**Product**
A battery-powered unmanned aeroplane that takes off and lands vertically and cruises on a wing.

**Who needs it**
Pilot schools and small survey crews. They have no runway, and a multirotor gives them too little range.

**Goals**
- Payload up to 2 kg, exchangeable. As standard it carries a day and thermal camera module (46 × 66 × 48 mm, 190 g) with a steadied view: straight down, 20° up and 130° to each side.
- Cruise at 70 to 100 km/h; 30 minutes a flight.
- Hover on 2.7 kW with the standard camera.

**Constraints**
- Take-off mass at most 21 kg with full payload, so that two people can lift it.
- Ready to fly, it fits a pad 4 m square.
- For the van, no part is over 1.7 m long or 1.35 m wide, propellers turned lengthwise. Set-up and battery changes need no tools.
- Uses two of the fleet's six-cell packs, 22 Ah, 205 × 92 × 68 mm, 2.5 kg each; 44.4 V in series.
- Loads: 3.8 g in flight, 3.5 g on landing, 100 N by hand on the tail.
- -25 to 50 °C. It may stand in a shower, but does not fly in rain.
- All propellers can be stopped from the transmitter and at the aircraft.

**Business**
- 60 aircraft a year.
- Middle price: cost matters, but after mass and reliability.
- We are a small aircraft maker with machining, sheet-metal, wood, composite, plastics-printing and electronics work in house or nearby. Suppliers offer castings, mouldings, extrusions, tubes and flight electronics.

**Design reasoning**

**What the brief means in numbers**

My mass estimate is 17.3 kg with a 0.8 kg stabilised camera. A 2 kg payload makes 18.5 kg; paint and epoxy add about 0.3 kg, so I size for 18.8 kg, or 184 N. I aim to keep metal parts under 0.6 of yield.

**Lifting and cruising**

1. *Separate lift and cruise drives.* Tilting rotors would save a motor, but their pivots and actuators would carry the aircraft's weight at every landing. I use four fixed lift rotors and one pusher. The price is 1.9 kg of lift drives idle in cruise. A pusher leaves the nose free for the camera and airspeed probe.

2. *23-inch lift propellers.* Full thrust is 78 N each, 312 N in all: 1.7 times the weight, and 1.5 times at the brief's 21 kg. Eighteen-inch propellers have 0.61 of the disc area and need about 1.28 times the hover power. Full thrust takes 2.1 N m at 6,300 rpm, or 1,390 W, from a 1,400 W direct-drive motor. No gearing is needed.

3. *Rotors leaned 4° outward.* In hover at 46 N, the side force is 3.2 N on a 476 mm arm, or 1.5 N m of yaw. Rotor reaction alone gives 1.24 N m. With the chosen directions of rotation the two add.

4. *Booms 556 mm from the centre.* The rotor radius of 292 mm plus the pusher's 242 mm makes 534 mm, so the discs pass side by side. In plan, the lift discs also clear the wing, by about 62 mm in front and 23 mm behind.

**A wing that fits the van**

5. *Three parts, split at 590 mm.* A centre split would leave halves of 1,650 mm plus a joiner, and put the joint where bending is greatest. Just outside the booms, 160 N of net lift acts 480 mm out: 77 N m. The 24.9 × 22 mm carbon joiner has a section modulus of 592 mm³, so it sees 130 MPa.

6. *A 28 × 25 mm carbon sleeve across the centre.* At the fuselage bolts the outer wing gives 160 N × 1,015 mm = 162 N m; inner lift and boom inertia nearly cancel. Over 785 mm³ that is 206 MPa, so I buy tube proven to at least 350 MPa.

7. *An arched tail between two booms.* A single boom would run through the pusher. The arch ties both booms together and needs two control surfaces instead of three. Half of the 100 N hand load, 848 mm behind the rear boom bolt, gives 42 N m; the 22 × 20 mm boom tube sees 128 MPa. An aluminium brace carries the spars' bending over the top.

**Thin shells without moulds**

8. *Sintered PA12 over carbon tubes.* Moulded carbon laminate would be lighter, but there are 36 different shells and only 60 aircraft a year. Sintering needs no moulds and forms ribs, screw posts and cable ways with the skin. Wing skins are 0.8 mm, held by ribs and stringers; fuselage and boom walls are mostly 1.1 mm. Closed rooms need ways out for powder, and shells are cut to lengths that fit the powder bed.

9. *Metal at concentrated loads.* Bars take the wing bolts, rings round the boom tubes take the boom bolts, and spacers carry these bolts' preload through the plastic; the leg brackets' screws still lack them. Plywood frames join the fuselage sections.

**Balance and landing**

10. *Packs that move.* The payload hangs 365 mm ahead of the balance point. Going from 0.8 to 2 kg adds 438 kg mm; moving 5 kg of packs 90 mm aft gives 450. Removing the camera takes 60 mm forward. Two angle stops move in 15 mm steps.

11. *Four 7075 legs, 30 × 5 mm.* A 3.5 g landing is 645 N, nearly two thirds of it on the rear pair: 205 N a leg. At 159 mm that is 32.6 N m, or 261 MPa against a yield near 480.

**Steering and camera**

12. *Direct servo linkages.* At 100 km/h a ruddervator of 361 × 59 mm needs about 0.36 N m with a high hinge coefficient of 0.6. The servo is rated 1 N m, at one to one.

13. *Three direct-drive gimbal motors on a rubber-damped plate.* The ball hangs 18 mm ahead of the pan axis to balance the roll motor. Travel is 150° each way in pan, 40° in roll, and 30° up to 90° down in tilt. Other payloads use the same plate.

**Power and leads**

- The packs feed a 150 A fuse, main plug, current sensor and distribution board in 8 AWG; peak draw is limited to 145 A.
- Five 80 A controllers have their fins in the airstream. The pusher's is limited to 45 A.
- Leads run inside the wing and booms. Plugs meet as wing and tail slide on.
- Bought: motors, propellers, servos, controllers, radios, tubes, latches and fasteners.

**Making**

- Shells, tail stands and gimbal housings: sintered PA12, painted; hinge bores drilled to size.
- Frames, floor and tray: laser-cut plywood.
- Plates, saddles, horns and brace: laser-cut aluminium.
- Legs: laser-cut, bent at an inside radius of six thicknesses.
- Wing and leg bars: sawn, drilled and tapped. Hard points, leg brackets and roll bridge: milled.
- Tail couplings, propeller clamps and trunnion: turned. The couplings are anodised.

**Assembly and service**

1. Close the battery bay round the leg frame and front leg bar; bond the fuselage sections over their frames.
2. Fit radios, belly cover, gimbal, legs and cowl.
3. Bond the centre wing on its sleeves and bolt it down.
4. Build the booms on their tubes and bolt them under the wing.
5. Bond tail and outer wings; screw on the control surfaces after curing.
6. In the field, slide on the tail and tighten two nuts by hand, strap on its stands, slide on the wings and shut two latches. Strap in the packs and close the hatch's sliding bolts. Take the stands off, then arm.

The gimbal comes off by four screws through the hatch. The power board is reached only with the centre wing off.

**Check against the brief**

- *Payload and mass:* met by estimate, 18.8 kg with 2 kg aboard; to be weighed.
- *Hover power:* to be tested. At 17.6 kg, painted and with camera, torque scaled from full thrust gives 2.28 kW at the shafts, or 2.7 kW at 85% efficiency: no margin. If the test shows more, mass must come off. Full payload needs about 3 kW and 1.24 N m a motor, just over the 1.2 N m rating, so long hovers must be avoided. With more than the standard camera aboard, the flight controller has yet to be set to land by itself after a minute's hover; that the windings stand it, a test with full payload at 50 °C has to show.
- *Cruise speed:* to be tested. On 0.84 m² the lift coefficient at 70 km/h is 0.95, close to the stall. The pusher's 12-inch pitch gives 124 km/h at 6,800 rpm before slip.
- *30 minutes:* to be tested. On paper, using 80% of 977 Wh, with two minutes' hover and the pusher at its rated 23 A, it flies nearly 40.
- *Pad:* met, 3.30 × 1.86 m.
- *Van:* met. The body with centre wing is 1.54 × 1.19 m, an outer wing 1.26 m long, the tail 1.15 m wide over its nuts.
- *No tools:* met for wings, tail, hatch and packs. A change of payload needs tools, for its screws and the pack stops.
- *3.8 g and hand load:* the centre wing's main sleeve and the joiners pass as above, and so do the boom tubes, even with all 100 N on one at the tail's rear edge, 990 mm behind the bolt (299 MPa), if all are proven to 350 MPa; the outer wings' spars, the tail's spars and brace, the bonds and the shells need a proof load.
- *3.5 g landing:* legs pass on four feet; their brackets and the belly are to be tested. On one side's feet, the rear leg would bend, at 522 MPa. It is replaced by two screws, but this stays open: it must become 7 mm thick, for 266 MPa.
- *Camera view:* travel met with the aircraft level, but the view is partly missed: at 130° to the side, a front leg stands in the picture and, 20° up, a boom too. Question to the buyer: may the boom stay there, and the leg too, or are front legs that fold in flight worth their mass, with no margin in hover? Straight down at 70 km/h, about 7° nose up, takes 97° of tilt: its 90° must grow, or pan turn aside so that roll helps.
- *Temperature:* to be tested; packs must be warmed for cold flights.
- *Shower:* to be tested. Seams are unsealed, two vents on the back need a rain cover that isn't in the model yet, and each fuselage bay from the packs aft has drain holes.
- *Stopping:* met by transmitter cut, but missed at the aircraft: belly arming button and main plug are reached between the front lift discs, 528 mm apart. The arming button, which also stops all propellers, must move to a wing tip, about 0.8 m outside the discs; the model doesn't have this yet. To be worked out are its lead through the wing, contacts at the wing joint, where the aileron's servo takes all three, and how a bad contact neither stops the propellers in flight nor leaves the button dead on the ground.
- *Cost:* not costed.

On its legs alone, with the packs out, about 8 N on the tail tips the aircraft back, with them in about 30 N. So two red stands are strapped by hand under the tail tubes, one behind each boom, and taken off only for flight. The brief's 100 N on the tail's rear edge, 290 mm behind them, gives 29 N m; the weight without packs, 121 N some 750 mm ahead of them, holds against it with about 90 N m. The stands then carry about 130 N. Even if one takes it all, its cross of 36 mm wide, 3 mm thick blades buckles only near 480 N, with its top free and PA12 at 1,500 MPa. At half that stiffness, in 50 °C heat, 240 N is left.

Two weak spots remain: once the stands are off, a light push on the tail still tips the aircraft, which misses the brief's 100 N, and the unpowered gimbal sags. The rear feet must stand about 260 mm farther aft, or 400 mm to do without stands when the packs are out too, unless the buyer is content with the stands; a transport lock for the gimbal is to be worked out.

Release of the model below waits for the wing-tip button, the hover test, the other changes and tests named above and the buyer's answers, also on the front legs.

design.py (build123d, millimetres) builds the pieces and their assembly, and ends with product, the parts list, where each made piece names the folder of its shop programs. Its other words: bodies: what moves as one, the first standing still; joins: how the copies of a body hold; joints: a tree, each at 0 in the pose drawn; stops: copies that meet at the end of a range; loops: pins that close a linkage; cables: drawn only; order: each copy with the way it comes from, and how far; show: about six seconds of the product at work; carries: the load of its use; yearly: how many are made in a year; spec: the ratings, loads, sizes and flows of such a product; drives: what moves each axis; tools: tool points with their payload; balances: it walks, flies, swims or balances. Part 1 of 4:

FILE: design.py
"""CZ-33 twin-boom VTOL aircraft: four lift rotors, a pusher, ailerons, ruddervators and a three-axis camera ball.

Airframe datum: x along the left wing, y aft from the nose, z up, booms level. Handed pieces are drawn for the left side.
"""

import math
from bisect import bisect
from functools import cache
from itertools import accumulate

from build123d import *


# Sized for 3.8 g in flight, 3.5 g on landing and 100 N by hand on the tail, at 0.6 of yield
PITCH = 3  # the aircraft stands nose up on its legs
STANCE = Pos(0, 0, 24.6) * Rot(-PITCH, 0, 0)
GLUE, SEAT = 0.2, 0.4  # room for epoxy on a diameter: in machined bores, and in sintered or laser-cut ones
GAP = 0.3  # between shells that part in the field
PILOT_22, CLEAR_22, HEAD_22 = 1.7, 2.4, 4.6  # holes for a 2.2 thread-forming screw
PILOT_29, CLEAR_29, HEAD_29 = 2.3, 3.2, 6  # holes for a 2.9 thread-forming screw
CLEAR = {2: 2.4, 2.5: 2.9, 3: 3.4, 4: 4.5, 5: 5.5}  # ISO 273 medium
HATCH_NEST, BOOM_NEST = Rot(14.5, 0, 0), Rot(5, 0, 0) * Rot(0, 0, 41)  # the two longest shells lie corner to corner in the powder bed

# Fuselage rows: y, half width, belly, back, chine, character (1: chined, 0: round)
FUSELAGE = (
    (0, 6, 280, 292, 286, 0.4), (8, 26, 274, 316, 287, 0.6), (25, 47, 265, 340, 291, 0.9), (60, 70, 244, 369, 299, 1),
    (100, 88, 225, 393, 308, 1), (200, 125, 210, 431, 332, 1), (330, 138, 206, 444, 362, 1), (480, 133, 205, 441, 396, 1),
    (600, 130, 209, 443, 406, 1), (680, 128, 212, 439, 405, 1), (760, 123, 218, 432, 402, 1), (840, 115, 228, 425, 396, 1),
    (950, 100, 248, 417, 388, 0.9), (1080, 66, 300, 414, 381, 0.5), (1150, 44, 332, 412, 377, 0.2), (1186, 33, 343, 408, 376, 0))
FUSELAGE_FORM = ((2, 0.5), (3.3, 0.04))  # fullness and lean, above and below the chine
WALL, KEEL_T, KEEL_H = 1.1, 1.5, 8
DOWEL_D, DOWEL_L, DOWEL_FIT = 3, 10, 0.2  # dowels clock the shells at their bonded joints
KEEL_DOWELS = ((370, 210), (565, 212), (500, 436.5))
FRAME_Y, LEG_FRAME_Y, LOW_FRAME_TOP = (225, 598, 756), 418, 364
FRAME_T, FRAME_INSET, COLLAR, COLLAR_INSET = 4, 3, 4, 7
FRAME_HOLES = ((95, 300, 20), (96, 334, 20), (96, 368, 20), (20, 233, 14))  # x, z, diameter
DRAIN_D, DRAIN_X, DRAIN_Y = 3, 6, (407, 586, 680, 774)  # the seams are not sealed; each bay drains at its lowest point
COWL_Y, COWL_LAP = 1123, 12
COWL_SCREWS = [Pos(side * 49.8, COWL_Y + 6, 378) * Rot(0, side * 90, 0) for side in (1, -1)] + [Pos(0, COWL_Y + 6, 412.2)]
VENT_AT, VENT = (34, 1100), (22, 7)
BELLY_Y, BELLY_HALF, BELLY_LEDGE = (856, 1034), 59, 6  # service cover under the radios
BELLY_SCREWS = [Pos(side * x, y, z) * Rot(180 + pitch, side * lean, 0) for x, y, z, pitch, lean in ((30, 860, 231.9, 9, 5), (56, 945, 255.6, 16, 26), (30, 1030, 280.3, 25, 12)) for side in (1, -1)]
INLET, INLET_SIZE = Pos(0, 890, 235.7) * Rot(10, 0, 0), (36, 44, 10)  # sunk ramp that leads air over the regulator and radios
PROBE = Pos(0, 0, 286) * Rot(97, 0, 0)
PROBE_D, PROBE_L, SLEEVE_D, SLEEVE_L = 5, 76, 8, 16

# Hatch
HATCH_CORNER, HATCH_REAR = (100, 348), 455
SILL_SLOPE, BROW_SLOPE, SILL_W, SILL_T, HATCH_GAP = 0.165, 0.33, 10, 3, 0.8
HATCH_PADS = ((81, 160), (115, 420))
HATCH_PIVOT, HATCH_SWING, HATCH_DRAW = Vector(0, 52, 364), 30, 60  # it swings up about its front edge, and is drawn aft off its hook
HATCH_WAY = Vector(0, 1, 0).rotate(Axis.X, HATCH_SWING)
HOOK_W, HOOK_Y, HOOK_R, HOOK_T, HOOK_PLAY, HOOK_MOUTH = 24, (48, 70), 12, 3.5, 0.2, 90  # the hook lies round a keeper under the nose's skin
BOLT = Pos(61, 432, 420)
BOLT_D, BOLT_TRAVEL, BOLT_REACH, KNOB_ROOM = 3, 12, 29, 4

# Inside the fuselage
PLY = 3
FLOOR_Z, FLOOR_HALF, FLOOR_NOSE, FLOOR_TAIL_HALF = 247, 72, 170, 55
DECK = FLOOR_Z + PLY
BATTERY, BATTERY_Y = (68, 205, 92), 345  # balance at 28 per cent of the mean chord
TRIM_PITCH, TRIM_STEPS = 15, range(-4, 7)  # both stops move from hole to hole: forward with no payload, aft with a heavy one
PACK_GAP = 3  # foam between the packs leaves them room to swell
STRAP_SPAN = 2 * BATTERY[0] + PACK_GAP + 1
STRAP_Y, SPARE_STRAP_Y, STRAP_W, STRAP_T = (380, 442), 510, 20, 1.5
STOP, STOP_T, STOP_HOLE = (128, 15, 15), 2, (58, 10)
STOPS = [Pos(0, BATTERY_Y, DECK) * Rot(0, 0, 180), Pos(0, BATTERY_Y + BATTERY[1], DECK)]
BAY_END = BATTERY_Y + BATTERY[1] + TRIM_STEPS[-1] * TRIM_PITCH + STOP[1]
TRAY_Z, TRAY_END, TRAY_HALF, DRAWER_SCREW = 300, 945, 63, (54, 808)  # its top is reached with the wing off, its underside through the belly cover
TRAY_HOLES = ((0, 851, 16), (-30, 851, 10))  # x, y, diameter
SHELF = TRAY_Z + PLY
BOARD, BOARD_R, BOARD_HOLES, STANDOFF_H = (96, 80, 1.6), 3, (86, 70), 10
BOARD_AT = Pos(0, 800, SHELF + STANDOFF_H)
BOARD_PLUGS = {"inlet": (0, -26, 18), "left wing": (30, -7, 16), "right wing": (-30, -7, 16), "pusher": (0, 22, 7.2), "regulator": (-30, 26, 5)}  # x, y, pitch
BELLY_ESC = Pos(0, 980, 257.2) * Rot(19, 0, 0)
BAR, BAR_H, BAR_L, BAR_SCREW_X, BAR_SCREW_Z = 10, 20, 130, 28, -14
BAR_HOLE_D, BAR_HOLE_X = 12, (-42, -15, 0, 15, 42)
WING_BOLT_X = 55
FRONT_BAR = Pos(0, FRAME_Y[1] + (FRAME_T + BAR) / 2, 393)
REAR_BAR = Pos(0, FRAME_Y[2] - (FRAME_T + BAR) / 2, 403) * Rot(0, 0, 180)
KNOB_SEAT, KNOB_L, REAR_BOLT_SEAT = 443, 60, 428
SPACER_D = {3: 6, 5: 8}  # by thread; metal spacers take the screws' preload through the shells

# Antennas
PUCK = (36, 42, 12)
PUCKS = [Pos(67, 488, 430.5) * Rot(0, 14, 0), Pos(0, 939, 416.5)]
WHIPS = [Pos(-89, 487, 425) * Rot(3, -18, 0), Pos(0, 1024, 416) * Rot(-3, 0, 0)]
PAD_T, SMA_D, SMA_HOLE = 5, 6.35, 6.5  # SMA bulkhead, 1/4-36

# Wing rows: x, leading edge, trailing edge
WING = ((0, 510, 838), (134, 510, 838), (590, 569, 845), (1540, 683, 872))
WING_TIP = (WING[-1], (1575, 690, 873), (1605, 706, 874), (1627, 735, 874), (1641, 780, 875), (1650, 845, 875))
WING_Z, WING_THICK, WING_CAMBER, TRAILING_T = 410, 0.13, 0.03, 1
ROOT_X, SPLIT_X, NOTCH_Y = WING[1][0], WING[2][0], 539
CENTRE_JOINT_X, AILERON_X = 362, (968, 1346)
SKIN, RIB, END_RIB, BOLT_RIB, BOOM_RIB, BOOM_CAP = 0.8, 1.2, 1.5, 3, 3, (20, 2.5)
TUBE_COLLAR = (1.2, 8)  # wall and length of the glue lands at each end of a shell
# Stringers: shares of the chord under the upper skin and on the lower one, and their depths
INNER_STRINGERS = ((0.13, 0.23, 0.33, 0.43, 0.53, 0.64, 0.76), 7), ((0.22, 0.4, 0.58, 0.76), 5)
ROOT_STRINGERS = ((0.13, 0.24, 0.35, 0.46, 0.58, 0.72), 7), ((0.34, 0.62), 5)
OUTER_STRINGERS = ((0.15, 0.29, 0.43, 0.57), 6), ((0.26, 0.55), 5)
TAIL_STRINGERS = ((0.38, 0.53), 4.5), ((0.38, 0.53), 4.5)
WING_DOWEL = (784, 416)
MAIN_SPAR, SLEEVE, JOINER, JOINER_X = (665, 417), (28, 25), (25, 22), (390, 900)
REAR_SPAR, REAR_SLEEVE, SPAR, SPAR_X = (720, 415.5), (18, 16), (16, 14), (570, 1520)
REAR_SLEEVE_X, SPAR_SLOT = 566, (17.5, 16.1)  # the joiner alone places the outer wing; its spar sets the incidence in a slot
SLIDE_FIT, LEAD_IN = 0.1, 0.6  # both come off the inner tube
POWER_WAY, POWER_WAY_D, SERVO_WAY = (695, 417), 14, (748, 417.5)
CROSS_WAY = (90, 427.5)  # x and z where the aileron's lead crosses the rear sleeve
PLUG, PLUG_L, PLUG_Z, ROOT_PLUG_X = (26, 13), 12, 406, 60
PLUG_EARS, PLUG_EAR_Z, LEAD_ROOM = 20, (2, 4), 7
GUIDE_X, GUIDE_D, GUIDE_TOP = 25, 8, 414  # two pegs steer the wing before its plugs meet
SERVO_PLUG_D, SERVO_PLUG_L, SERVO_FLANGE = 10, 12, (12, 1)
LATCH = Pos(597, 638, 428) * Rot(0, 0, 180)
LATCH_HOLES, CATCH_HOLES, LATCH_SHEET = (-9, -16), (19, 25), 0.8
FINGER = (17, 18, 5)  # width, length and depth of the scoop at the lever's end

# Booms; rows as for the fuselage
BOOM_X, BOOM_Z = 556, 380
BOOM = (
    (140, 4, 366, 372, 369, 0.5), (145, 15, 363, 379, 369, 0.8), (158, 28, 360, 386, 369, 1), (178, 37, 358, 392, 369, 1),
    (208, 41, 356, 396, 369, 1), (240, 36, 355, 398, 368, 1), (270, 26, 354, 398, 367, 1), (310, 22, 354, 397, 366, 1),
    (430, 22, 354, 398, 366, 1), (480, 22, 353, 404, 365, 1), (530, 23, 352, 417, 365, 1), (575, 23, 351, 428, 365, 1),
    (620, 23, 351, 432, 365, 1), (780, 23, 352, 432, 367, 1), (850, 21, 352, 409, 369, 1), (950, 21, 353, 402, 373, 1),
    (1050, 21, 358, 402, 377, 1), (1090, 26, 360, 402, 379, 1), (1127, 36, 363, 403, 380, 1), (1160, 41, 365, 402, 380, 1),
    (1195, 36, 365, 400, 380, 1), (1228, 22, 365, 397, 380, 0.6), (1258, 16, 365, 396, 380, 0.1), (1335, 15, 365, 395, 380, 0))
BOOM_FORM = ((2.7, 0.08), (2.4, 0.4))
BOOM_AT = Pos(BOOM_X, 0, 0)
BOOM_JOINTS = (491, 864)
BOOM_TUBE, BOOM_TUBE_Y, BOOM_RIB_Y = (22, 20), (262, 1346), 1095  # the tube runs on under the rear motor, into the tail coupling
BOOM_WAY_X, BOOM_WAY_Z, BOOM_WAY_D, BOOM_PEG_Z = 14.5, 371, 8, 361
BOOM_BOLTS = ((603, 428, 30), (775, 423, 25))  # y, seat of the head, length
HARD_POINT_D, HARD_POINT_T, HARD_POINT_NECK, HARD_POINT_TOP = 29, 12, 16, 408
FAIRING_Y, FAIRING_SCREWS, FAIRING_SEAT = (515, 583), [(x, y) for y in (534, 554) for x in (-7, 7)], 413
ESC, ESC_LUG, ESC_HOLES = (26, 60, 13), 2, 68
ESC_SEATS = [Pos(0, 425, 355.5), Pos(0, 940, 354)]

# Lift and pusher drives
MOTOR_LEAN = 4  # outward, for yaw authority
FRONT_MOTOR = Pos(0, 208, 383) * Rot(0, MOTOR_LEAN, 0)
PLATE, PLATE_T, MOUNT_HOLES, MOUNT_FLOOR = (44, 52), 4, (33, 42), 4
SADDLE_D, SADDLE_T, SADDLE_WING, SADDLE_HOLE = 26.6, 6, 6.5, 3.2
REAR_MOTOR = Pos(0, 1160, BOOM_Z) * Rot(0, MOTOR_LEAN, 0) * Pos(0, 0, SADDLE_D / 2 + PLATE_T)
MOTOR_D, MOTOR_H, MOTOR_BOSS, MOTOR_PCD, WELL_D, LEAD_HOLE, LEAD_X = 66, 32, 35, 32, 68, 14, 27.5
HUB_D, HUB_H, HUB_PCD, HUB_PILOT, CLAMP_T = 30, 6, 18, 4, 3
BLADE_ANGLES = (66, 73, 98, 116)
# Blade rows: radius, chord, thickness, pitch angle
LIFT_BLADE = ((10, 20, 5, 0), (25, 26, 4.6, 7), (45, 38, 4.2, 17), (72, 50, 3.6, 21), (120, 46, 3, 15), (180, 37, 2.4, 10), (240, 26, 1.8, 7), (275, 18, 1.4, 6), (292, 9, 1, 6))
PUSHER_BLADE = ((12, 22, 12, 0), (32, 27, 11, 18), (60, 38, 9, 33), (95, 44, 7, 28), (140, 40, 5, 20), (190, 29, 3.5, 15), (225, 18, 2.4, 13), (242, 9, 1.5, 12))
COWL_MOUTH, MOUTH_D = 20, 62  # the pusher motor stands this deep in the cowl
PUSHER = Pos(0, 1182, 375) * Rot(PITCH - 90, 0, 0) * Pos(0, 0, -COWL_MOUTH)
PUSHER_D, PUSHER_H, PUSHER_BOSS, PUSHER_PCD, PUSHER_HUB_D, PUSHER_HUB_H, PUSHER_SHAFT = 58, 50, 55, 30, 34, 14, 8
PUSHER_ANGLE, FIREWALL_D, FIREWALL_PCD = -83, 58, 49

# Tail
TAIL_Y, TAIL_CHORD, TAIL_THICK, TAIL_TOP_HALF, TAIL_TOP_Z = 1570, 195, 0.1, 98, 668
TAIL_ANGLE = math.degrees(math.atan2(TAIL_TOP_Z - BOOM_Z, BOOM_X - TAIL_TOP_HALF))
TAIL_SLOPE_L = math.hypot(TAIL_TOP_Z - BOOM_Z, BOOM_X - TAIL_TOP_HALF)
SLOPE = Pos(TAIL_TOP_HALF, TAIL_Y, TAIL_TOP_Z) * Rot(0, TAIL_ANGLE, 0)  # x runs down the left panel
RUDDER_X = (100, 478)
TAIL_POD = ((-8, 14), (20, 14.5), (60, 14.5), (110, 12.5), (160, 8), (199, 2))  # y, radius
TAIL_SPAR_Y, TAIL_SPAR, TAIL_SPAR_X = 45, (10, 8), (10, 524)
BRACE_Y, BRACE_T, BRACE_Z, BRACE_HALF = 53, 1.5, (-9.5, 8), 172  # carries the spars' moment over the top
TAIL_DOWEL, TAIL_HOLE_Y = (112, 0), 20
TAIL_TUBE, TAIL_TUBE_END = (25, 22), 1630
COUPLING = Pos(BOOM_X, BOOM[-1][0], BOOM_Z) * Rot(-90, 0, 0)  # z runs aft from the boom's end
SPIGOT_D, SPIGOT_L, NECK_D, NECK_L, UNION_D, UNION_PITCH, UNION_L = 25, 24, 28, 14, 33, 1.5, 12
UNION_FACE = NECK_L + UNION_L
NOSE_D, NOSE_L, FLANGE_D, FLANGE_T, SOCKET_L, SOCKET_DEPTH = 20, 9, 31, 4, 50, 40
NECK_SCREW_Z, SLEEVE_SCREW_Z = 6, 62  # screws that pin the tubes in the coupling
NUT_D, NUT_LIP, NUT_THREAD = 38, 4, 11
FLUTES, FLUTE_D, FLUTE_DEPTH, FLUTE_L = 12, 6, 0.9, 12
O_RING, GROOVE_W = (26, 1.5), 2  # squeezed 0.2 under the nut's lip, it keeps the nut from shaking loose
STAND_Y, STAND_HEAD, STAND_CROSS, STAND_FOOT = 1490, (24, 40), (36, 3), (56, 4)  # stands under the tail tubes, taken off for flight
STAND_CORE, STAND_STRAP = 6, (15, 1.5)  # the strap runs round the tube and a core of the stand's head
STAND_TOP = (STANCE * Pos(BOOM_X, STAND_Y, BOOM_Z)).position
LEFT_STAND = STANCE.inverse() * Pos(STAND_TOP.X, STAND_TOP.Y, 0)  # its origin lies on the ground

# Control surfaces: the linkage's origin lies on the hinge, x along it, the servo ahead and below
AILERON_HINGE, AILERON_NOSE = (808, 414), (6.8, 7.8)
RUDDER_HINGE, RUDDER_NOSE = (136, 0), (6.1, 6.1)
AILERON_LINK = Pos(1150, *AILERON_HINGE)
RUDDER_LINK = Pos(345, *RUDDER_HINGE)
AILERON_THROW, RUDDER_THROW = 20, 25
HINGE_BLOCK, HINGE_PLAY, PIN_D, PIN_L, PIN_HOLE = 8, 0.5, 3, 20, (3.1, 13.5)
HINGE_W, HINGE_BOSS, HINGE_EAR, HINGE_SCREW_Y = 6, (8, 6), (13, 2), -9  # a screwed bearing at each end lets the surface come off
SERVO_AXIS, CRANK, SERVO = Vector(0, -48, -3), 17, (35, 30, 10)
SERVO_X, SERVO_LUGS = 8, (25, 18)
COVER_X, COVER_HALF, COVER_T, COVER_HOLES = (-9, 60), 27, 2, (59.5, 44)
COVER_Z = SERVO_AXIS.Z - SERVO[2] / 2
COVER_MID = Pos(sum(COVER_X) / 2, SERVO_AXIS.Y, COVER_Z - COVER_T)
HORN_X, HORN_T, HORN_TAB, BALL_X, BALL_D, LINK_L, ROD_L = 2.5, 3, (3, 20), -2, 4.8, 13, 35

# Legs: the origin lies on top of the bracket at its knee, x outward
LEG_Z, LEG_X, LEG_Y, LEG_SWEEP, SPLAY = 219, 74, (457, 798), 6, 36
LEG_W, LEG_T, LEG_START, TOE_R, TOE_L, LEG_HOLES = 30, 5, 6, 30, 12, (15, 28)
BRACKET_W, BRACKET_FOOT, BRACKET_T, TONGUE_T, TONGUE_L, BRACKET_R, BRACKET_HOLES = 34, 40, 4, 6, 36, 5.5, (-32, -14)
ROOF_T, LEG_BAR = 5, (152, 16, 10)  # the bar carries both legs' moment across the belly
KNEE = Pos(0, 0, -BRACKET_T) * Rot(0, 90 - SPLAY, 0)  # x runs down the leg, z out of its face
LEG_STRAIGHT = (LEG_Z - BRACKET_T + TOE_R * math.sin(math.radians(SPLAY)) - TOE_R - LEG_T) / math.cos(math.radians(SPLAY))
LEG_BARS = [STANCE.inverse() * Pos(0, y, LEG_Z + ROOF_T) * Rot(0, 0, turn) for y, turn in zip(LEG_Y, (0, 180))]
LEFT_LEGS = [STANCE.inverse() * Pos(LEG_X, y, LEG_Z) * Rot(0, 0, way * LEG_SWEEP) for y, way in zip(LEG_Y, (-1, 1))]

# Gimbal: PAN, ROLL and TILT have their origin in the ball's centre, the lens looks along -y
GIMBAL, PAN_OFFSET = Pos(0, 296, 106), 18  # the ball hangs ahead of the pan axis, against the roll motor's weight
PAN_ANGLE, ROLL_ANGLE, TILT_ANGLE = 134, 22, -20
TURRET = GIMBAL * Rot(0, 0, PAN_ANGLE)
PAN = TURRET * Pos(0, -PAN_OFFSET, 0)
ROLL = PAN * Rot(0, ROLL_ANGLE, 0)
TILT = ROLL * Rot(TILT_ANGLE, 0, 0)
BALL_R, BALL_WALL, DRUM_HALF, CHEEK_X, COVER_FLAT = 69, 2, 33, (34, 37), 60.5
GM_D, GM_H, GM_PCD, GM_BORE, GM_FLOOR = 35, 18, 20, 7, 2.5  # gimbal motors
DAMPER_D, DAMPER_PITCH, DAMPER_Z, GIMBAL_PLATE_T, BELLY_HOLE = 15, 64, 106, 2, 56
DAMPER_FLOOR, GIMBAL_PLATE_W, PAYLOAD_PCD = 2.5, 80, 44  # other payloads hang on four M3 in place of the pan motor
BRIDGE_Y, BRIDGE_T, BRIDGE_W, BRIDGE_H, BRIDGE_HOLES, BRIDGE_GROOVE, BRIDGE_SEAT = 71, 7, 82, 32, (75, 20), 4, 3
PAN_MOTOR = Pos(0, 0, DAMPER_Z + DAMPER_D) * Rot(180, 0, 0)
ROLL_MOTOR = Pos(0, BRIDGE_Y + BRIDGE_T + GM_H, 0) * Rot(90, 0, 0)
TILT_MOTOR = Pos(DRUM_HALF + GM_H, 0, 0) * Rot(0, -90, 0)
BARREL_D, PAN_BARREL_Z, BARREL_Y = 39, 82, (85, 112)
BARREL_BORE, CAP_T, CAP_HOLES = 27, 2, 33
ARM_SECTION, ARM_BEND, ARM_PATH = (22, 12), 28, ((0, 105, 12), (0, 105, 48), (0, 73, 91), (0, PAN_OFFSET + 10, 91))
DOME_SCREWS = [(52 * math.cos(math.radians(a)), 52 * math.sin(math.radians(a))) for a in range(60, 360, 60)]
DOME_SEAT, DOME_POST = 42, 40
DRUM_POSTS, DRUM_SEAT = ((0, 46), (0, -46), (46, 0)), -5
BEZEL_D, BEZEL_Y, WINDOW_D, WINDOW_T, WINDOW_Y = 58, -66, 46, 2, -62
CAMERA, CAMERA_HOLES, CAMERA_SEAT = (46, 66, 48), (-27, 27), 27
BEARING, BEARING_RACE = (10, 19, 5), 12.9  # 6800
BEARING_SEAT = BEARING[1] + 0.03  # bored for retaining compound
PAN_RANGE, ROLL_RANGE, TILT_RANGE = (-150, 150), (-40, 40), (-30, 90)  # from looking ahead, level
OVERRUN, STOP_R, ROLL_PIN_X, TILT_STOP_R = 5, 20, 19.3, 30  # each axis meets a hard stop so many degrees past its range
IMU = (16, 16, 3)

# Avionics: place, size, grams and what is bought
FOAM_T, RADIO_X, HANGING = 6, 35, Pos(0, 900, TRAY_Z) * Rot(0, 180, 0)
AVIONICS = {
    "Main plug": (Pos(-12, 198, DECK), (26, 44, 16), 38, "anti-spark main plug and socket, 2 poles, 60 V 150 A"),
    "Main fuse": (Pos(52, 196, DECK), (22, 50, 20), 40, "bolt-down MIDI fuse 150 A 58 V, in a holder with lid"),
    "Current sensor": (Pos(-55, 202, DECK), (24, 36, 14), 30, "Hall current and voltage sensor 60 V 200 A"),
    "Airspeed sensor": (Pos(20, 204, DECK), (20, 26, 10), 9, "digital airspeed sensor 5 V, 1 psi"),
    "Flight controller": (Pos(0, 700, DECK + FOAM_T), (46, 76, 18), 75, "VTOL flight controller 5 V 3 W, 14 outputs, triple IMU, barometer"),
    "Regulator": (HANGING * Pos(RADIO_X, 0, 0), (32, 56, 14), 55, "step-down regulator 60 V to 5 V 5 A, 7.4 V 10 A and 12 V 5 A"),
    "Data radio": (HANGING, (32, 56, 12), 35, "telemetry radio 900 MHz, 5 V 4 W"),
    "Video radio": (HANGING * Pos(-RADIO_X, 0, 0), (32, 56, 16), 70, "digital video transmitter 2.4 GHz, 12 V 7 W"),
    "Receiver": (Pos(-42, 700, DECK), (20, 34, 8), 10, "control receiver 2.4 GHz, 5 V, S.Bus"),
    "Gimbal controller": (GIMBAL * Pos(0, 30, DAMPER_Z + DAMPER_D + GIMBAL_PLATE_T), (44, 20, 8), 14, "three-axis gimbal controller 12 V 1.5 A")}
ARMING_BUTTON, BUTTON_D, BUTTON_L = Pos(20, 540, 207) * Rot(180, 0, 0), 12, 16  # in the belly, reached between the front lift discs

# Standard heads: diameter and height by thread
CAP_HEADS = {2: (3.8, 2), 2.5: (4.5, 2.5), 3: (5.5, 3), 4: (7, 4)}  # ISO 4762
BUTTON_HEADS = {3: (5.7, 1.65), 4: (7.6, 2.2), 5: (9.5, 2.75)}  # ISO 7380
PAN_HEADS = {2: (4, 1.6), 3: (5.6, 2.4), 2.2: (4.2, 1.8), 2.9: (5.5, 2.4)}  # ISO 7045, ISO 7049
WASHERS = {3: (3.2, 9, 0.8), 4: (4.3, 9, 0.8), 5: (5.3, 10, 1), 8: (8.4, 16, 1.6)}  # ISO 7089, M3 to ISO 7093: bore, outside, thickness
LOCK_NUTS = {4: (7, 5), 8: (13, 9)}  # ISO 10511: across flats, height

LOW = (Align.CENTER, Align.CENTER, Align.MIN)
TOP = (Align.CENTER, Align.CENTER, Align.MAX)
FAR = 2000


# ---------------------------------------------------------------- shapes and places


def block(x=(-FAR, FAR), y=(-FAR, FAR), z=(-FAR, FAR)):
    return Solid.make_box(x[1] - x[0], y[1] - y[0], z[1] - z[0], Plane((x[0], y[0], z[0])))


def about(middle, width):
    return middle - width / 2, middle + width / 2


def rod(d, start, end):
    way = Vector(end) - Vector(start)
    return Solid.make_cylinder(d / 2, way.length, Plane(start, z_dir=way))


def post(d, x, y, z0=0, z1=FAR):
    return rod(d, (x, y, z0), (x, y, z1))


def spanwise(d, centre, x0, x1):
    return rod(d, (x0, *centre), (x1, *centre))


def lengthwise(d, x, z, y0, y1):
    return rod(d, (x, y0, z), (x, y1, z))


def prism(half, *corners):
    """An outline in (y, z), drawn half to each side."""
    return Solid.extrude(Face(Wire.make_polygon([(-half, *c) for c in corners])), (2 * half, 0, 0))


def dowel_bosses(centre, *joints):
    return [spanwise(DOWEL_D + 3, centre, *about(x, DOWEL_L + 3)) for x in joints]


def dowel_holes(centre, *joints):
    return [spanwise(DOWEL_D + DOWEL_FIT, centre, *about(x, DOWEL_L + 0.6)) for x in joints]


def square(pcd):
    """Four holes on a circle, at 45 degrees."""
    return grid(pcd / math.sqrt(2), pcd / math.sqrt(2))


def grid(dx, dy):
    return [Pos(i * dx / 2, j * dy / 2) for i in (-1, 1) for j in (-1, 1)]


def across(place, own="x"):
    """The place of the right-hand copy of a piece that is symmetric, or mirrored, along its own axis x, y or z."""
    plane = Plane(place)
    origin, x, z = (Vector(-v.X, v.Y, v.Z) for v in (plane.origin, plane.x_dir, plane.z_dir))
    return Plane(origin, x_dir=-x if own == "x" else x, z_dir=-z if own == "z" else z).location


def both(*places, own="x"):
    return [p for place in places for p in (place, across(place, own))]


def nested(part, turn):
    with BuildPart() as laid:
        add(part.moved(turn))
    return laid.part


def mirrored(part):
    with BuildPart() as other:
        add(part.mirror(Plane.YZ))
    return other.part


# ---------------------------------------------------------------- lofted bodies


@cache
def faired(rows):
    """Close rows on curves that pass through the given ones and never overshoot them."""
    steps = [math.hypot(b[0] - a[0], max(abs(v - u) for u, v in zip(a[1:4], b[1:4]))) for a, b in zip(rows, rows[1:])]
    rates = [[(v - u) / h for u, v in zip(a, b)] for a, b, h in zip(rows, rows[1:], steps)]
    slopes = [rates[0], *([2 * p * q / (p + q) if p * q > 0 else 0 for p, q in zip(a, b)] for a, b in zip(rates, rates[1:])), rates[-1]]
    return [[(1 + 2 * t) * (1 - t) ** 2 * a + t * (1 - t) ** 2 * h * p + t * t * (3 - 2 * t) * b + t * t * (t - 1) * h * q
             for a, b, p, q in zip(rows[k], rows[k + 1], slopes[k], slopes[k + 1])]
            for k, h in enumerate(steps) for t in (i / 40 for i in range(40))] + [list(rows[-1])]


def section(rows, form, y, wall=0.0):
    """The outline of a chined body at y, or of the room that lies a wall further in."""
    line = faired(rows)
    k = min(max(bisect([r[0] for r in line], y), 1), len(line) - 1)
    a, b = line[k - 1], line[k]
    _, half, low, high, chine, character = (u + (v - u) * (y - a[0]) / (b[0] - a[0]) for u, v in zip(a, b))
    side, under, over = (wall * math.hypot(1, (b[i] - a[i]) / (b[0] - a[0])) for i in (1, 2, 3))
    half, edges = half - 1.1 * side, []
    for rise, (full, lean) in zip((high - over - chine, low + under - chine), form):
        power, inset = 2 / (2 + (full - 2) * character), min(lean * character * abs(rise), 0.6 * half)
        turns = [k * math.pi / 200 for k in range(201)]
        ups = [math.sin(t) ** power if 0 < k < 200 else 0 for k, t in enumerate(turns)]
        fine = [((half - inset * r) * math.copysign(abs(math.cos(t)) ** power, math.cos(t)), chine + rise * r) for t, r in zip(turns, ups)]
        run = [0, *accumulate(math.dist(p, q) for p, q in zip(fine, fine[1:]))]
        spots = [(bisect(run, s := run[-1] * k / 12) - 1, s) for k in range(1, 12)]
        points = [fine[0], *([p + (q - p) * (s - run[i]) / (run[i + 1] - run[i]) for p, q in zip(fine[i], fine[i + 1])] for i, s in spots), fine[-1]]
        ways = [Vector(-inset, 0, way * rise).normalized() * (run[-1] / 12) for way in (1, -1)]
        edges.append(Edge.make_spline([Vector(x, y, z) for x, z in points], ways, parameters=list(range(13)), scale=False))
    return Wire(edges)


@cache
def body(rows, form, y0, y1, wall=0.0, step=18):
    """A smooth solid from y0 to y1, lofted through sections at even steps along its outline."""
    line = faired(rows)
    run = [0, *accumulate(math.hypot(b[0] - a[0], max(abs(v - u) for u, v in zip(a[1:4], b[1:4]))) for a, b in zip(line, line[1:]))]
    ys = [r[0] for r in line]

    def read(value, keys, values):
        k = min(max(bisect(keys, value), 1), len(keys) - 1)
        return values[k - 1] + (values[k] - values[k - 1]) * (value - keys[k - 1]) / (keys[k] - keys[k - 1])

    s0, s1 = read(y0, ys, run), read(y1, ys, run)
    count = max(round((s1 - s0) / step), 4)
    return Solid.make_loft([section(rows, form, read(s0 + (s1 - s0) * k / count, run, ys), wall) for k in range(count + 1)])


def fuselage(y0, y1, wall=0.0):
    return body(FUSELAGE, FUSELAGE_FORM, y0, y1, wall, 12 if y0 < 30 else 24)


def boom(y0, y1, wall=0.0):
    return body(BOOM, BOOM_FORM, y0, y1, wall, 12)


def slice_of_fuselage(y, inset, y0, y1):
    """The fuselage's outline at y, set in and drawn straight from y0 to y1."""
    return Solid.extrude(Face(section(FUSELAGE, FUSELAGE_FORM, y, inset)).moved(Pos(0, y0 - y, 0)), (0, y1 - y0, 0))


def foil_point(s, x, nose, tail, level, thick, camber):
    """On a NACA four-digit section with a blunt trailing edge; s runs from -1 below it, round the nose, to 1 above."""
    chord, u = tail - nose, 1 - math.cos(math.pi * s / 2)
    half = 5 * thick * chord * (0.2969 * math.sqrt(u) - 0.126 * u - 0.3516 * u**2 + 0.2843 * u**3 - 0.1036 * u**4) + TRAILING_T / 2 * u
    mean = camber * chord * ((0.8 * u - u * u) / 0.16 if u < 0.4 else (0.2 + 0.8 * u - u * u) / 0.36)
    return Vector(x, nose + chord * u, level + mean + math.copysign(half, s))


def foil(*row, skin=0.0):
    """Such a section across x, or the room inside its skin."""
    points = []
    for s in (k / 14 * (1 - 0.025 * skin**1.5 / SKIN**1.5) for k in range(-14, 15)):
        way = (foil_point(s + 1e-4, *row) - foil_point(s - 1e-4, *row)).normalized() if skin else Vector()
        points.append(foil_point(s, *row) + Vector(0, way.Z, -way.Y) * skin)
    return Wire([Edge.make_spline(points, parameters=list(range(29))), Edge.make_line(points[-1], points[0])])


def wing_edges(x):
    a, b = next((a, b) for a, b in zip(WING, WING[1:]) if abs(x) <= b[0])
    return [u + (v - u) * (abs(x) - a[0]) / (b[0] - a[0]) for u, v in zip(a[1:], b[1:])]


def wing_row(x):
    return x, *wing_edges(x), WING_Z, WING_THICK, WING_CAMBER


def tail_row(x, stretch=1.0):
    return x, 0, TAIL_CHORD, 0, TAIL_THICK * stretch, 0


def wing_foil(x, skin=0.0):
    return foil(*wing_row(x), skin=skin)


def tail_foil(x, skin=0.0, stretch=1.0):
    return foil(*tail_row(x, stretch), skin=skin)


def panel(shape, x0, x1, skin=0.0):
    return Solid.make_loft([shape(x0, skin), shape(x1, skin)], ruled=True)


def stringers(row, x0, x1, layout):
    """Blades along the inside of both skins, from x0 to x1."""
    def blade(at, reach):
        return Wire.make_polygon([at + Vector(0, y, z) for y, z in ((-SKIN / 2, 0), (SKIN / 2, 0), (SKIN / 2, reach), (-SKIN / 2, reach))])

    return [Solid.make_loft([blade(foil_point(side * math.acos(1 - u) * 2 / math.pi, *row(x)), -side * (SKIN + depth)) for x in (x0, x1)], ruled=True)
            for side, (shares, depth) in zip((1, -1), layout) for u in shares]


# ---------------------------------------------------------------- fuselage


def hatch_prism(lift):
    """All that lies above the hatch's sill, when this is raised by lift."""
    (y, z), rear = HATCH_CORNER, HATCH_REAR - 1.5 * lift
    return prism(200, (30, z + BROW_SLOPE * (y - 30) + lift), (y, z + lift), (rear, z + SILL_SLOPE * (rear - y) + lift), (rear, 480), (30, 480))


def hatch_opening(y0, y1):
    return fuselage(y0, y1, SILL_W) & hatch_prism(-SILL_T - 2)


def frame_seat(y, collar=COLLAR):
    """The rebate that takes half of a frame, and the opening in the collar behind it."""
    return [slice_of_fuselage(y, FRAME_INSET - SEAT / 2, *about(y, FRAME_T)), slice_of_fuselage(y, COLLAR_INSET, *about(y, 2 * collar + 2))]


def saddle():
    """The room that the wing takes on top of the fuselage."""
    under = panel(wing_foil, -ROOT_X, ROOT_X).moved(Pos(0, 0, -GAP)) & block(y=(NOTCH_Y - GAP, FAR))
    return [under, block(y=(NOTCH_Y - GAP, WING[0][2] + 1), z=(WING_Z - GAP, FAR))]


def drains(*stations):
    return [post(DRAIN_D, side * DRAIN_X, y, 0, 230) for y in stations for side in (-1, 1)]


def leg_roofs(leg):
    roof = block((-BRACKET_FOOT - 3, 30), about(0, BRACKET_W + 5), (-40, ROOF_T))
    return [roof.moved(place) for place in both(leg, own="y")]


def leg_pockets(leg):
    cuts = [block((-BRACKET_FOOT - GAP, 60), about(0, BRACKET_W + 2 * GAP), (-60, 0)), *(post(CLEAR[4], x, 0, -1, ROOF_T + 1) for x in BRACKET_HOLES)]
    return [cut.moved(place) for cut in cuts for place in both(leg, own="y")]


def antenna_pads(k):
    return [block(about(0, PUCK[0] + 1), about(0, PUCK[1] + 1), (-PAD_T - 1, 0)).moved(PUCKS[k]), post(15, 0, 0, -PAD_T, 0).moved(WHIPS[k])]


def antenna_doublers(k):
    return [block(about(0, PUCK[0] + 7), about(0, PUCK[1] + 7), (-PAD_T - 1, 12)).moved(PUCKS[k]), post(21, 0, 0, -PAD_T, 12).moved(WHIPS[k])]


def antenna_holes(k):
    return [post(6, 0, 0, -9, 1).moved(PUCKS[k]), block(about(0, PUCK[0] + 1), about(0, PUCK[1] + 1), (0, 9)).moved(PUCKS[k]),
            post(SMA_HOLE, 0, 0, -9, 1).moved(WHIPS[k]), post(13, 0, 0, 0, 9).moved(WHIPS[k])]


def make_nose():
    end, (_, y, z), radius = FRAME_Y[0], HATCH_PIVOT, HOOK_R - HOOK_PLAY
    keeper = block(about(0, HOOK_W + 6), (HOOK_Y[0] - 2, y + HOOK_R), (z - radius, FAR))
    with BuildPart() as nose:
        add(fuselage(0, end))
        add(fuselage(14, end - COLLAR, WALL).cut(hatch_prism(-SILL_T), keeper), mode=Mode.SUBTRACT)
        add(frame_seat(end), mode=Mode.SUBTRACT)
        add(hatch_prism(0), mode=Mode.SUBTRACT)
        add(hatch_opening(HATCH_CORNER[0] + 12, end - COLLAR), mode=Mode.SUBTRACT)
        add(block(about(0, HOOK_W + 2 * SEAT), (y, HOOK_MOUTH), (z - 20, z)) - spanwise(2 * radius, (y, z), -FAR, FAR), mode=Mode.SUBTRACT)
        with Locations(PROBE):
            Cylinder((SLEEVE_D + SEAT) / 2, 2 * SLEEVE_L + 8, mode=Mode.SUBTRACT)
            with Locations((0, 0, -1)):
                Cylinder(20, 10, align=LOW, mode=Mode.SUBTRACT)
    return nose.part


@cache
def battery_bay():
    start, end = FRAME_Y[:2]
    dampers = [(GIMBAL * p).position for p in grid(DAMPER_PITCH, DAMPER_PITCH)]
    seat = GIMBAL.position.Z + DAMPER_Z
    bolts = [p.position for p in both(BOLT)]
    keepers = [block(about(p.X, 14), (HATCH_REAR, HATCH_REAR + 9), (p.Z - 6, FAR)) for p in bolts]
    stiffeners = [rib - fuselage(start, end, KEEL_H) for rib in (block(x=about(0, 2 * KEEL_T)), block(y=(NOTCH_Y - 3, NOTCH_Y + 2), z=(WING_Z - 20, FAR)))]
    collar = block(y=(LEG_FRAME_Y - 4, LEG_FRAME_Y + 8), z=(0, LOW_FRAME_TOP)) - slice_of_fuselage(LEG_FRAME_Y, COLLAR_INSET, *about(LEG_FRAME_Y, 30))
    groove = slice_of_fuselage(LEG_FRAME_Y, FRAME_INSET - SEAT / 2, *about(LEG_FRAME_Y, FRAME_T + SEAT)) & block(z=(0, LOW_FRAME_TOP + 1))
    solid = [*stiffeners, collar, *antenna_doublers(0), hatch_prism(-SILL_T), *keepers, *leg_roofs(LEFT_LEGS[0]), *(post(DAMPER_D + 3, p.X, p.Y, 0, seat) for p in dampers),
             *(boss for p in KEEL_DOWELS for boss in dowel_bosses(p, 0))]
    with BuildPart() as bay:
        add(fuselage(start, end))
        add(panel(wing_foil, GAP - ROOT_X, ROOT_X - GAP) & block(y=(0, NOTCH_Y + 5)))  # shoulders that carry the leading edge on
        add(fuselage(start + COLLAR, end - COLLAR, WALL).cut(*solid), mode=Mode.SUBTRACT)
        add([*frame_seat(start), groove, *frame_seat(end)], mode=Mode.SUBTRACT)
        add(hatch_prism(0), mode=Mode.SUBTRACT)
        add(hatch_opening(start + COLLAR, HATCH_REAR + 20).cut(*keepers), mode=Mode.SUBTRACT)
        for cut in saddle():
            add(cut, mode=Mode.SUBTRACT)
        add([*antenna_pads(0), post(BUTTON_D + 6, 0, 0, -5, 0).moved(ARMING_BUTTON)])
        add([post(d, 0, 0, z, 9).moved(ARMING_BUTTON) for d, z in ((BUTTON_D + SEAT, -9), (BUTTON_D + 3, 0))], mode=Mode.SUBTRACT)
        add(antenna_holes(0) + leg_pockets(LEFT_LEGS[0]) + drains(*DRAIN_Y[:2]) + [hole for p in KEEL_DOWELS for hole in dowel_holes(p, 0)], mode=Mode.SUBTRACT)
        add([rod(BOLT_D + 0.5, p, p + Vector(0, BOLT_REACH + 5, 0)) for p in bolts], mode=Mode.SUBTRACT)
        add(post(BELLY_HOLE, 0, GIMBAL.position.Y, 0, seat + 5), mode=Mode.SUBTRACT)
        with Locations(*[Pos(p.X, p.Y, seat - DAMPER_FLOOR) * Rot(180, 0, 0) for p in dampers]):
            Cylinder(4.3, 10, align=LOW, mode=Mode.SUBTRACT)
            Cylinder(CLEAR[4] / 2, 8, mode=Mode.SUBTRACT)
    return bay.part


def bay_half(x):
    with BuildPart() as half:
        add(battery_bay())
        add(block(x), mode=Mode.INTERSECT)
    return half.part


def make_left_battery_bay():
    return bay_half((0, FAR))


def make_right_battery_bay():
    return bay_half((-FAR, 0))


def plug_outline(play, z0, z1):
    """The room of a power plug or socket about its own middle."""
    return block(about(0, PLUG[0] + 2 * play), about(0, PLUG[1] + 2 * play), (z0, z1))


def ear_posts(d, z0, z1):
    return [post(d, 0, y, z0, z1) for y in about(0, PLUG_EARS)]


def make_wing_bay():
    start, end = FRAME_Y[1:]
    y, seat = POWER_WAY[0], PLUG_Z - PLUG_L
    sockets = both(Pos(ROOT_PLUG_X, y, PLUG_Z))
    channel = block(y=about(y, PLUG_EARS + 8), z=(seat - 13, seat + 2)) - block(y=about(y, PLUG_EARS + 5.6), z=(0, seat + 0.5))  # backs the sockets while the wing is plugged on
    with BuildPart() as bay:
        add(fuselage(start, end))
        add(fuselage(start + COLLAR, end - COLLAR, WALL) - channel, mode=Mode.SUBTRACT)
        add(frame_seat(start) + frame_seat(end) + drains(DRAIN_Y[2]), mode=Mode.SUBTRACT)
        add([boss.moved(p) for p in sockets for boss in (plug_outline(2, -PLUG_L - 2, 3 - PLUG_L), *ear_posts(6, -PLUG_L - 1, -PLUG_EAR_Z[1]))])
        for cut in saddle():
            add(cut, mode=Mode.SUBTRACT)
        add([boss.moved(p) for p in sockets for boss in ear_posts(5.5, -PLUG_L, -PLUG_EAR_Z[1])])
        add([cut.moved(p) for p in sockets for cut in (plug_outline(SEAT / 2, -PLUG_L, 0), plug_outline(-1, -20, 0), *ear_posts(PILOT_22, 2 - PLUG_L, 0))], mode=Mode.SUBTRACT)
        with Locations(*both(Pos(GUIDE_X, y, GUIDE_TOP - 4))):
            Cylinder(GUIDE_D / 2, GUIDE_TOP - 5 - seat, align=TOP)
            Cone(GUIDE_D / 2, 1.5, 4, align=LOW)
    return bay.part


def rear_shell(wall=0.0):
    return fuselage(FRAME_Y[2] + 2 * COLLAR, COWL_Y - 3, wall) if wall else fuselage(FRAME_Y[2], COWL_Y)


def belly_patch(grow):
    return block(about(0, 2 * (BELLY_HALF + grow)), (BELLY_Y[0] - grow, BELLY_Y[1] + grow), (0, 325))


def controller_lugs(esc):
    return [block((-6, 6), about(side * ESC_HOLES / 2, 11), (-9, 7)).moved(esc) for side in (-1, 1)]


def controller_window(esc):
    """A speed controller lies in the skin with its fins in the airstream."""
    cuts = (block(about(0, ESC[0] + 2 * GAP), about(0, ESC[1] + 2 * GAP), (-8, 8)), block(about(0, 9), about(0, ESC_HOLES + 9), (-8, ESC_LUG)),
            *(post(PILOT_22, 0, y, -8, 8) for y in about(0, ESC_HOLES)))
    return [cut.moved(esc) for cut in cuts]


def make_belly_cover():
    width, length, depth = INLET_SIZE
    front, rear = about(0, length)
    ramp = prism(width / 2 + WALL, (front - 4, -4), (rear, -4), (rear, depth + WALL), (front - 4, WALL)).moved(INLET)
    throat = prism(width / 2, (front, -5), (rear - 3, -5), (rear - 3, 2), (rear + 1, 2), (rear + 1, depth), (front, 0)).moved(INLET)
    with BuildPart() as cover:
        add(rear_shell() & belly_patch(0))
        add(rear_shell(WALL).cut(ramp, *controller_lugs(BELLY_ESC)), mode=Mode.SUBTRACT)
        add([throat, *controller_window(BELLY_ESC)], mode=Mode.SUBTRACT)
        with Locations(*BELLY_SCREWS):
            Cylinder(HEAD_22 / 2, 5, align=LOW, mode=Mode.SUBTRACT)
            Cylinder(CLEAR_22 / 2, 10, mode=Mode.SUBTRACT)
    return cover.part

def make_rear_fuselage():
    start, lap = FRAME_Y[2], COWL_Y + COWL_LAP
    x, y = DRAWER_SCREW
    slot = prism(TRAY_HALF + 1, (TRAY_END - 5, TRAY_Z - 1.5), (TRAY_END - 2, TRAY_Z), (TRAY_END + 0.5, TRAY_Z), (TRAY_END + 0.5, SHELF + 0.5), (TRAY_END - 2, SHELF + 0.5), (TRAY_END - 5, SHELF + 2))
    ledges = [block(y=about(y, 7), z=(TRAY_Z - 7, TRAY_Z)), block(y=(TRAY_END - 4, TRAY_END + 2), z=(TRAY_Z - 2.5, SHELF + 3)) - slot]  # hold the tray
    rim = [belly_patch(2) - rear_shell(WALL + 1.8), *(post(6, 0, 0, -8, 0).moved(p) for p in BELLY_SCREWS)]
    with BuildPart() as rear:
        add(rear_shell())
        add(slice_of_fuselage(lap, 2.6, COWL_Y - 1, lap))  # spigot for the cowl
        add(rear_shell(WALL).cut(*ledges, *rim, *antenna_doublers(1), *leg_roofs(LEFT_LEGS[1])), mode=Mode.SUBTRACT)
        add([*frame_seat(start, 2 * COLLAR), slice_of_fuselage(lap, 7, COWL_Y - 5, lap + 1)], mode=Mode.SUBTRACT)
        for cut in saddle():
            add(cut, mode=Mode.SUBTRACT)
        add(belly_patch(GAP) - rear_shell(WALL + 0.1), mode=Mode.SUBTRACT)
        add((belly_patch(-BELLY_LEDGE) - rear_shell(WALL + 2.5)).cut(*rim[1:]), mode=Mode.SUBTRACT)
        add([post(PILOT_22, 0, 0, -7.2, 0).moved(p) for p in BELLY_SCREWS], mode=Mode.SUBTRACT)
        add(antenna_pads(1))
        add(antenna_holes(1) + leg_pockets(LEFT_LEGS[1]) + drains(DRAIN_Y[3]), mode=Mode.SUBTRACT)
        add([post(PILOT_29, side * x, y, TRAY_Z - 9, TRAY_Z) for side in (-1, 1)], mode=Mode.SUBTRACT)
        with BuildSketch(Plane.XY.offset(390)):  # cooling air for the pusher
            with Locations(*both(Pos(*VENT_AT))):
                SlotOverall(*VENT, rotation=90)
        extrude(amount=40, mode=Mode.SUBTRACT)
        with Locations(*COWL_SCREWS):
            Cylinder(PILOT_22 / 2, 12, align=TOP, mode=Mode.SUBTRACT)
    return rear.part


def make_cowl():
    lap = COWL_Y + COWL_LAP
    with BuildPart() as cowl:
        add(fuselage(COWL_Y, FUSELAGE[-1][0]))
        add(fuselage(lap + 3, PUSHER.position.Y - PLATE_T - MOUNT_FLOOR, 2), mode=Mode.SUBTRACT)
        add([slice_of_fuselage(lap, 2.4, COWL_Y - 1, lap + GAP), slice_of_fuselage(lap, 7, lap, lap + 4)], mode=Mode.SUBTRACT)
        with Locations(PUSHER * Pos(0, 0, COWL_MOUTH)):
            Cylinder(50, 20, align=LOW, mode=Mode.SUBTRACT)
        with Locations(PUSHER):
            Cylinder(MOUTH_D / 2, COWL_MOUTH + 1, align=LOW, mode=Mode.SUBTRACT)
            Cylinder((FIREWALL_D + SEAT) / 2, 2 * PLATE_T, mode=Mode.SUBTRACT)
            with Locations((0, 0, -PLATE_T - MOUNT_FLOOR)):
                Cylinder(FIREWALL_D / 2 + 1, 4, align=TOP, mode=Mode.SUBTRACT)
        with BuildSketch(Plane(PUSHER)):  # the ledge takes the thrust; its four lugs are screwed to the firewall
            Circle(FIREWALL_D / 2 - 4)
            with PolarLocations(FIREWALL_PCD / 2, 4):
                Circle(5, mode=Mode.SUBTRACT)
                Circle((SPACER_D[3] + SEAT) / 2)
        extrude(amount=-12, mode=Mode.SUBTRACT)
        with Locations(*COWL_SCREWS):
            Cylinder(HEAD_22 / 2, 5, align=LOW, mode=Mode.SUBTRACT)
            Cylinder(CLEAR_22 / 2, 10, mode=Mode.SUBTRACT)
    return cowl.part


def make_hatch():
    (y, z), (tip, heel), sole, rim_end = HATCH_CORNER, HOOK_Y, HATCH_PIVOT.Z - HOOK_R - HOOK_T, HATCH_REAR - 12
    rim = block(y=(0, rim_end)) - hatch_prism(SILL_T)
    pads = [block((-7, 7), (-30, 12), (4, 40)).moved(p) for p in both(BOLT)]
    with BuildPart() as hatch:
        add(fuselage(40, HATCH_REAR + 5) & hatch_prism(HATCH_GAP))
        add(fuselage(44, HATCH_REAR + 8, WALL).cut(rim, *pads), mode=Mode.SUBTRACT)
        add(fuselage(y + 12, HATCH_REAR + 2, SILL_W).cut(*pads), mode=Mode.SUBTRACT)
        for x, at in HATCH_PADS:
            with Locations(*both(Pos(x, at, z + SILL_SLOPE * (at - y)) * Rot(math.degrees(math.atan(SILL_SLOPE)), 0, 0))):
                Cylinder(2.5, 2, align=LOW)
        with BuildSketch(Plane.YZ):  # the hook
            with BuildLine():
                throat = CenterArc((HATCH_PIVOT.Y, HATCH_PIVOT.Z), HOOK_R, -90, 78)
                Polyline(throat @ 1, (heel, 360), (heel - 2, sole + 5), (heel - 8, sole), (tip, sole), (tip, sole + HOOK_T - 0.8), (tip + 1.5, sole + HOOK_T), throat @ 0)
            make_face()
        extrude(amount=HOOK_W / 2, both=True)
        with BuildSketch(*both(BOLT * Pos(0, (KNOB_ROOM - BOLT_TRAVEL) / 2, 0))):
            SlotCenterToCenter(BOLT_TRAVEL + KNOB_ROOM, BOLT_D + 0.6, rotation=90)
        extrude(amount=20, mode=Mode.SUBTRACT)
    return nested(hatch.part, HATCH_NEST)


def frame(y, top, windows, holes=(), bar=None):
    """A plywood frame; windows are (half width, sill, head)."""
    with BuildPart() as plate:
        add(slice_of_fuselage(y, FRAME_INSET, *about(y, FRAME_T)) & block(z=(0, top)))
        with BuildSketch(Plane.XZ.offset(-y)):
            for half, sill, head in windows:
                with Locations((0, (sill + head) / 2)):
                    RectangleRounded(2 * half, head - sill, 1.5)
            for x, z, d in holes:
                with Locations((x, z), (-x, z)):
                    Circle(d / 2)
            if bar:
                with Locations(*[(side * BAR_SCREW_X, bar.position.Z + BAR_SCREW_Z) for side in (-1, 1)]):
                    Circle(CLEAR[4] / 2)
        extrude(amount=FRAME_T, both=True, mode=Mode.SUBTRACT)
    return plate.part


def make_nose_frame():
    return frame(FRAME_Y[0], LOW_FRAME_TOP, [(88, FLOOR_Z, 400)], [(20, 233, 14), (50, 234, 12)])


def make_leg_frame():  # sets the packs' weight on the front legs
    return frame(LEG_FRAME_Y, LOW_FRAME_TOP, [(FLOOR_HALF + 2, FLOOR_Z, 400)], FRAME_HOLES[:2])


def make_main_frame():
    return frame(FRAME_Y[1], 392, [(FLOOR_HALF + 2, FLOOR_Z, 364)], FRAME_HOLES, FRONT_BAR)


def make_rear_frame():
    return frame(FRAME_Y[2], 402, [(FLOOR_TAIL_HALF + 2, FLOOR_Z, TRAY_Z - 12), (88, TRAY_Z, 378)], bar=REAR_BAR)


def make_battery_floor():
    end = FRAME_Y[2] + FRAME_T / 2
    half = [(FLOOR_HALF, FLOOR_NOSE), (FLOOR_HALF, BAY_END + 5), (FLOOR_TAIL_HALF, BAY_END + 25), (FLOOR_TAIL_HALF, end)]
    with BuildPart() as floor:
        with BuildSketch(Plane.XY.offset(FLOOR_Z)):
            Polygon(*half, *[(-x, y) for x, y in reversed(half)], align=None)
            with Locations(*[(side * FLOOR_HALF, y) for side in (-1, 1) for y in (*STRAP_Y, SPARE_STRAP_Y)]):
                Rectangle(2 * FLOOR_HALF - STRAP_SPAN, STRAP_W + 2, mode=Mode.SUBTRACT)
            with Locations(*[(side * STOP_HOLE[0], (stop * Pos(*STOP_HOLE)).position.Y + k * TRIM_PITCH) for stop in STOPS for side in (-1, 1) for k in TRIM_STEPS]):
                Circle(CLEAR[4] / 2, mode=Mode.SUBTRACT)
            with Locations(*[(side * 27, y) for side in (-1, 1) for y in (378, 462, 545, 622)]):
                RectangleRounded(40, 58, 12, mode=Mode.SUBTRACT)
            with Locations((0, GIMBAL.position.Y)):  # the gimbal's screws and its plate are reached through here
                RectangleRounded(GIMBAL_PLATE_W + 6, GIMBAL_PLATE_W + 6, 10, mode=Mode.SUBTRACT)
        extrude(amount=PLY)
    return floor.part


def make_battery_stop():
    length, foot, height = STOP
    with BuildPart() as stop:
        with BuildSketch(Plane.YZ):
            Polygon((0, 0), (foot, 0), (foot, STOP_T), (STOP_T, STOP_T), (STOP_T, height), (0, height), align=None)
        extrude(amount=length / 2, both=True)
        with Locations(*both(Pos(*STOP_HOLE, STOP_T))):
            Hole(CLEAR[4] / 2)
    return stop.part


def make_avionics_tray():
    half = [(TRAY_HALF, FRAME_Y[2] - FRAME_T / 2), (TRAY_HALF, TRAY_END - 8), (TRAY_HALF - 8, TRAY_END)]
    with BuildPart() as tray:
        with BuildSketch(Plane.XY.offset(TRAY_Z)):
            Polygon(*half, *[(-x, y) for x, y in reversed(half)], align=None)
            with Locations((0, BOARD_AT.position.Y)):
                RectangleRounded(60, 56, 8, mode=Mode.SUBTRACT)
                with GridLocations(*BOARD_HOLES, 2, 2):
                    Circle(CLEAR[3] / 2, mode=Mode.SUBTRACT)
            with Locations(*both(Pos(*DRAWER_SCREW))):
                Circle(CLEAR[3] / 2, mode=Mode.SUBTRACT)
            for x, y, d in TRAY_HOLES:
                with Locations((x, y)):
                    Circle(d / 2, mode=Mode.SUBTRACT)
        extrude(amount=PLY)
    return tray.part


def make_wing_bar():
    with BuildPart() as bar:
        Box(BAR_L, BAR, BAR_H, align=TOP)
        with GridLocations(2 * WING_BOLT_X, 0, 2, 1):
            Hole(5 / 2)  # M5
        with Locations(*both(Pos(BAR_SCREW_X, 0, BAR_SCREW_Z) * Rot(90, 0, 0))):
            Hole(4 / 2)  # M4
        with Locations(*[Pos(x, 0, -BAR_H / 2) * Rot(90, 0, 0) for x in BAR_HOLE_X]):
            Hole(BAR_HOLE_D / 2)
    return bar.part


def make_firewall():
    with BuildPart() as wall:
        with BuildSketch():
            Circle(FIREWALL_D / 2)
            Circle(LEAD_HOLE / 2, mode=Mode.SUBTRACT)
            with Locations(*square(PUSHER_PCD)):
                Circle(CLEAR[4] / 2, mode=Mode.SUBTRACT)
            with PolarLocations(21, 8, 22.5):  # cooling air
                Circle(3.5, mode=Mode.SUBTRACT)
            with PolarLocations(FIREWALL_PCD / 2, 4):
                Circle(3 / 2, mode=Mode.SUBTRACT)  # M3
        extrude(amount=-PLATE_T)
    return wall.part


def make_probe_sleeve():
    with BuildPart() as sleeve:
        with BuildSketch(Plane.XZ):
            bore, shank = (PROBE_D + 0.1) / 2, SLEEVE_D / 2
            Polygon((bore, -SLEEVE_L), (shank - 0.5, -SLEEVE_L), (shank, 0.5 - SLEEVE_L), (shank, -1), (5.5, -1), (5.5, 0), (3.5, 7), (bore, 7), align=None)
        revolve(axis=Axis.Z)
    return sleeve.part


def make_power_board():
    with BuildPart() as board:
        with BuildSketch():
            RectangleRounded(*BOARD[:2], BOARD_R)
            with GridLocations(*BOARD_HOLES, 2, 2):
                Circle(3.2 / 2, mode=Mode.SUBTRACT)
        extrude(amount=BOARD[2])
    return board.part


# ---------------------------------------------------------------- legs


def make_leg_bracket():
    knee = [(KNEE * Pos(x, 0, z)).position for x, z in ((0, 0), (TONGUE_L, 0), (TONGUE_L, TONGUE_T))]
    crown = knee[2].X + knee[2].Z * math.tan(math.radians(SPLAY))
    with BuildPart() as bracket:
        with BuildSketch(Plane.XZ) as side:
            Polygon((crown, 0), (-BRACKET_FOOT, 0), (-BRACKET_FOOT, -BRACKET_T), *[(p.X, p.Z) for p in knee], align=None)
            fillet(side.vertices().sort_by_distance((0, -BRACKET_T, 0))[0], BRACKET_R)
        extrude(amount=BRACKET_W / 2, both=True)
        with Locations(*[Pos(x, 0, 0) for x in BRACKET_HOLES]):
            Hole(CLEAR[4] / 2, BRACKET_T)
        with Locations(*[KNEE * Pos(x, 0, TONGUE_T) for x in LEG_HOLES]):
            Hole(CLEAR[4] / 2, TONGUE_T)
    return bracket.part


def make_leg():
    turn = 90 - SPLAY
    with BuildPart() as leg:
        with BuildSketch(Plane.YZ.offset(LEG_START)):
            with Locations((0, -LEG_T / 2)):
                Rectangle(LEG_W, LEG_T)
        extrude(amount=LEG_STRAIGHT - LEG_START)
        revolve(leg.faces().sort_by(Axis.X)[-1], Axis((LEG_STRAIGHT, 0, TOE_R), (0, -1, 0)), turn)
        extrude(leg.faces().sort_by(Axis((0, 0, 0), Vector(1, 0, 0).rotate(Axis.Y, -turn)))[-1], TOE_L)
        with Locations(*[(x, 0, 0) for x in LEG_HOLES]):
            Hole(4 / 2)  # M4
    return leg.part


LEG_BAR_HOLES = [p for x in BRACKET_HOLES for p in both(Pos(LEG_X, 0) * Rot(0, 0, -LEG_SWEEP) * Pos(x, 0))]
LEG_BAR_Y = 2


def make_leg_bar():
    with BuildPart() as bar:
        with Locations((0, LEG_BAR_Y)):
            Box(*LEG_BAR, align=LOW)
        with Locations(*LEG_BAR_HOLES):
            Hole(4 / 2)  # M4
    return bar.part


# ---------------------------------------------------------------- wing


def ribs(*stations, thick=RIB):
    return [block(x=about(x, thick)) for x in stations]


def nose_way(x0, x1):
    """The lightening hole through the ribs' noses."""
    a, b = ((x, nose + 0.16 * (tail - nose), WING_Z + 0.019 * (tail - nose)) for x in (x0, x1) for nose, tail in [wing_edges(x)])
    return rod(14, Vector(a) - Vector(2, 0, 0), Vector(b) + Vector(2, 0, 0))


def sleeve_bores():
    return [spanwise(SLEEVE[0] + SEAT, MAIN_SPAR, -FAR, FAR), spanwise(REAR_SLEEVE[0] + SEAT, REAR_SPAR, *about(0, 2 * (REAR_SLEEVE_X + GAP)))]


def collars(d, centre, *joints):
    """Glue lands round a tube, at the faces where two shells meet."""
    wall, length = TUBE_COLLAR
    return [spanwise(d + SEAT + 2 * wall, centre, *about(x, 2 * length)) for x in joints]
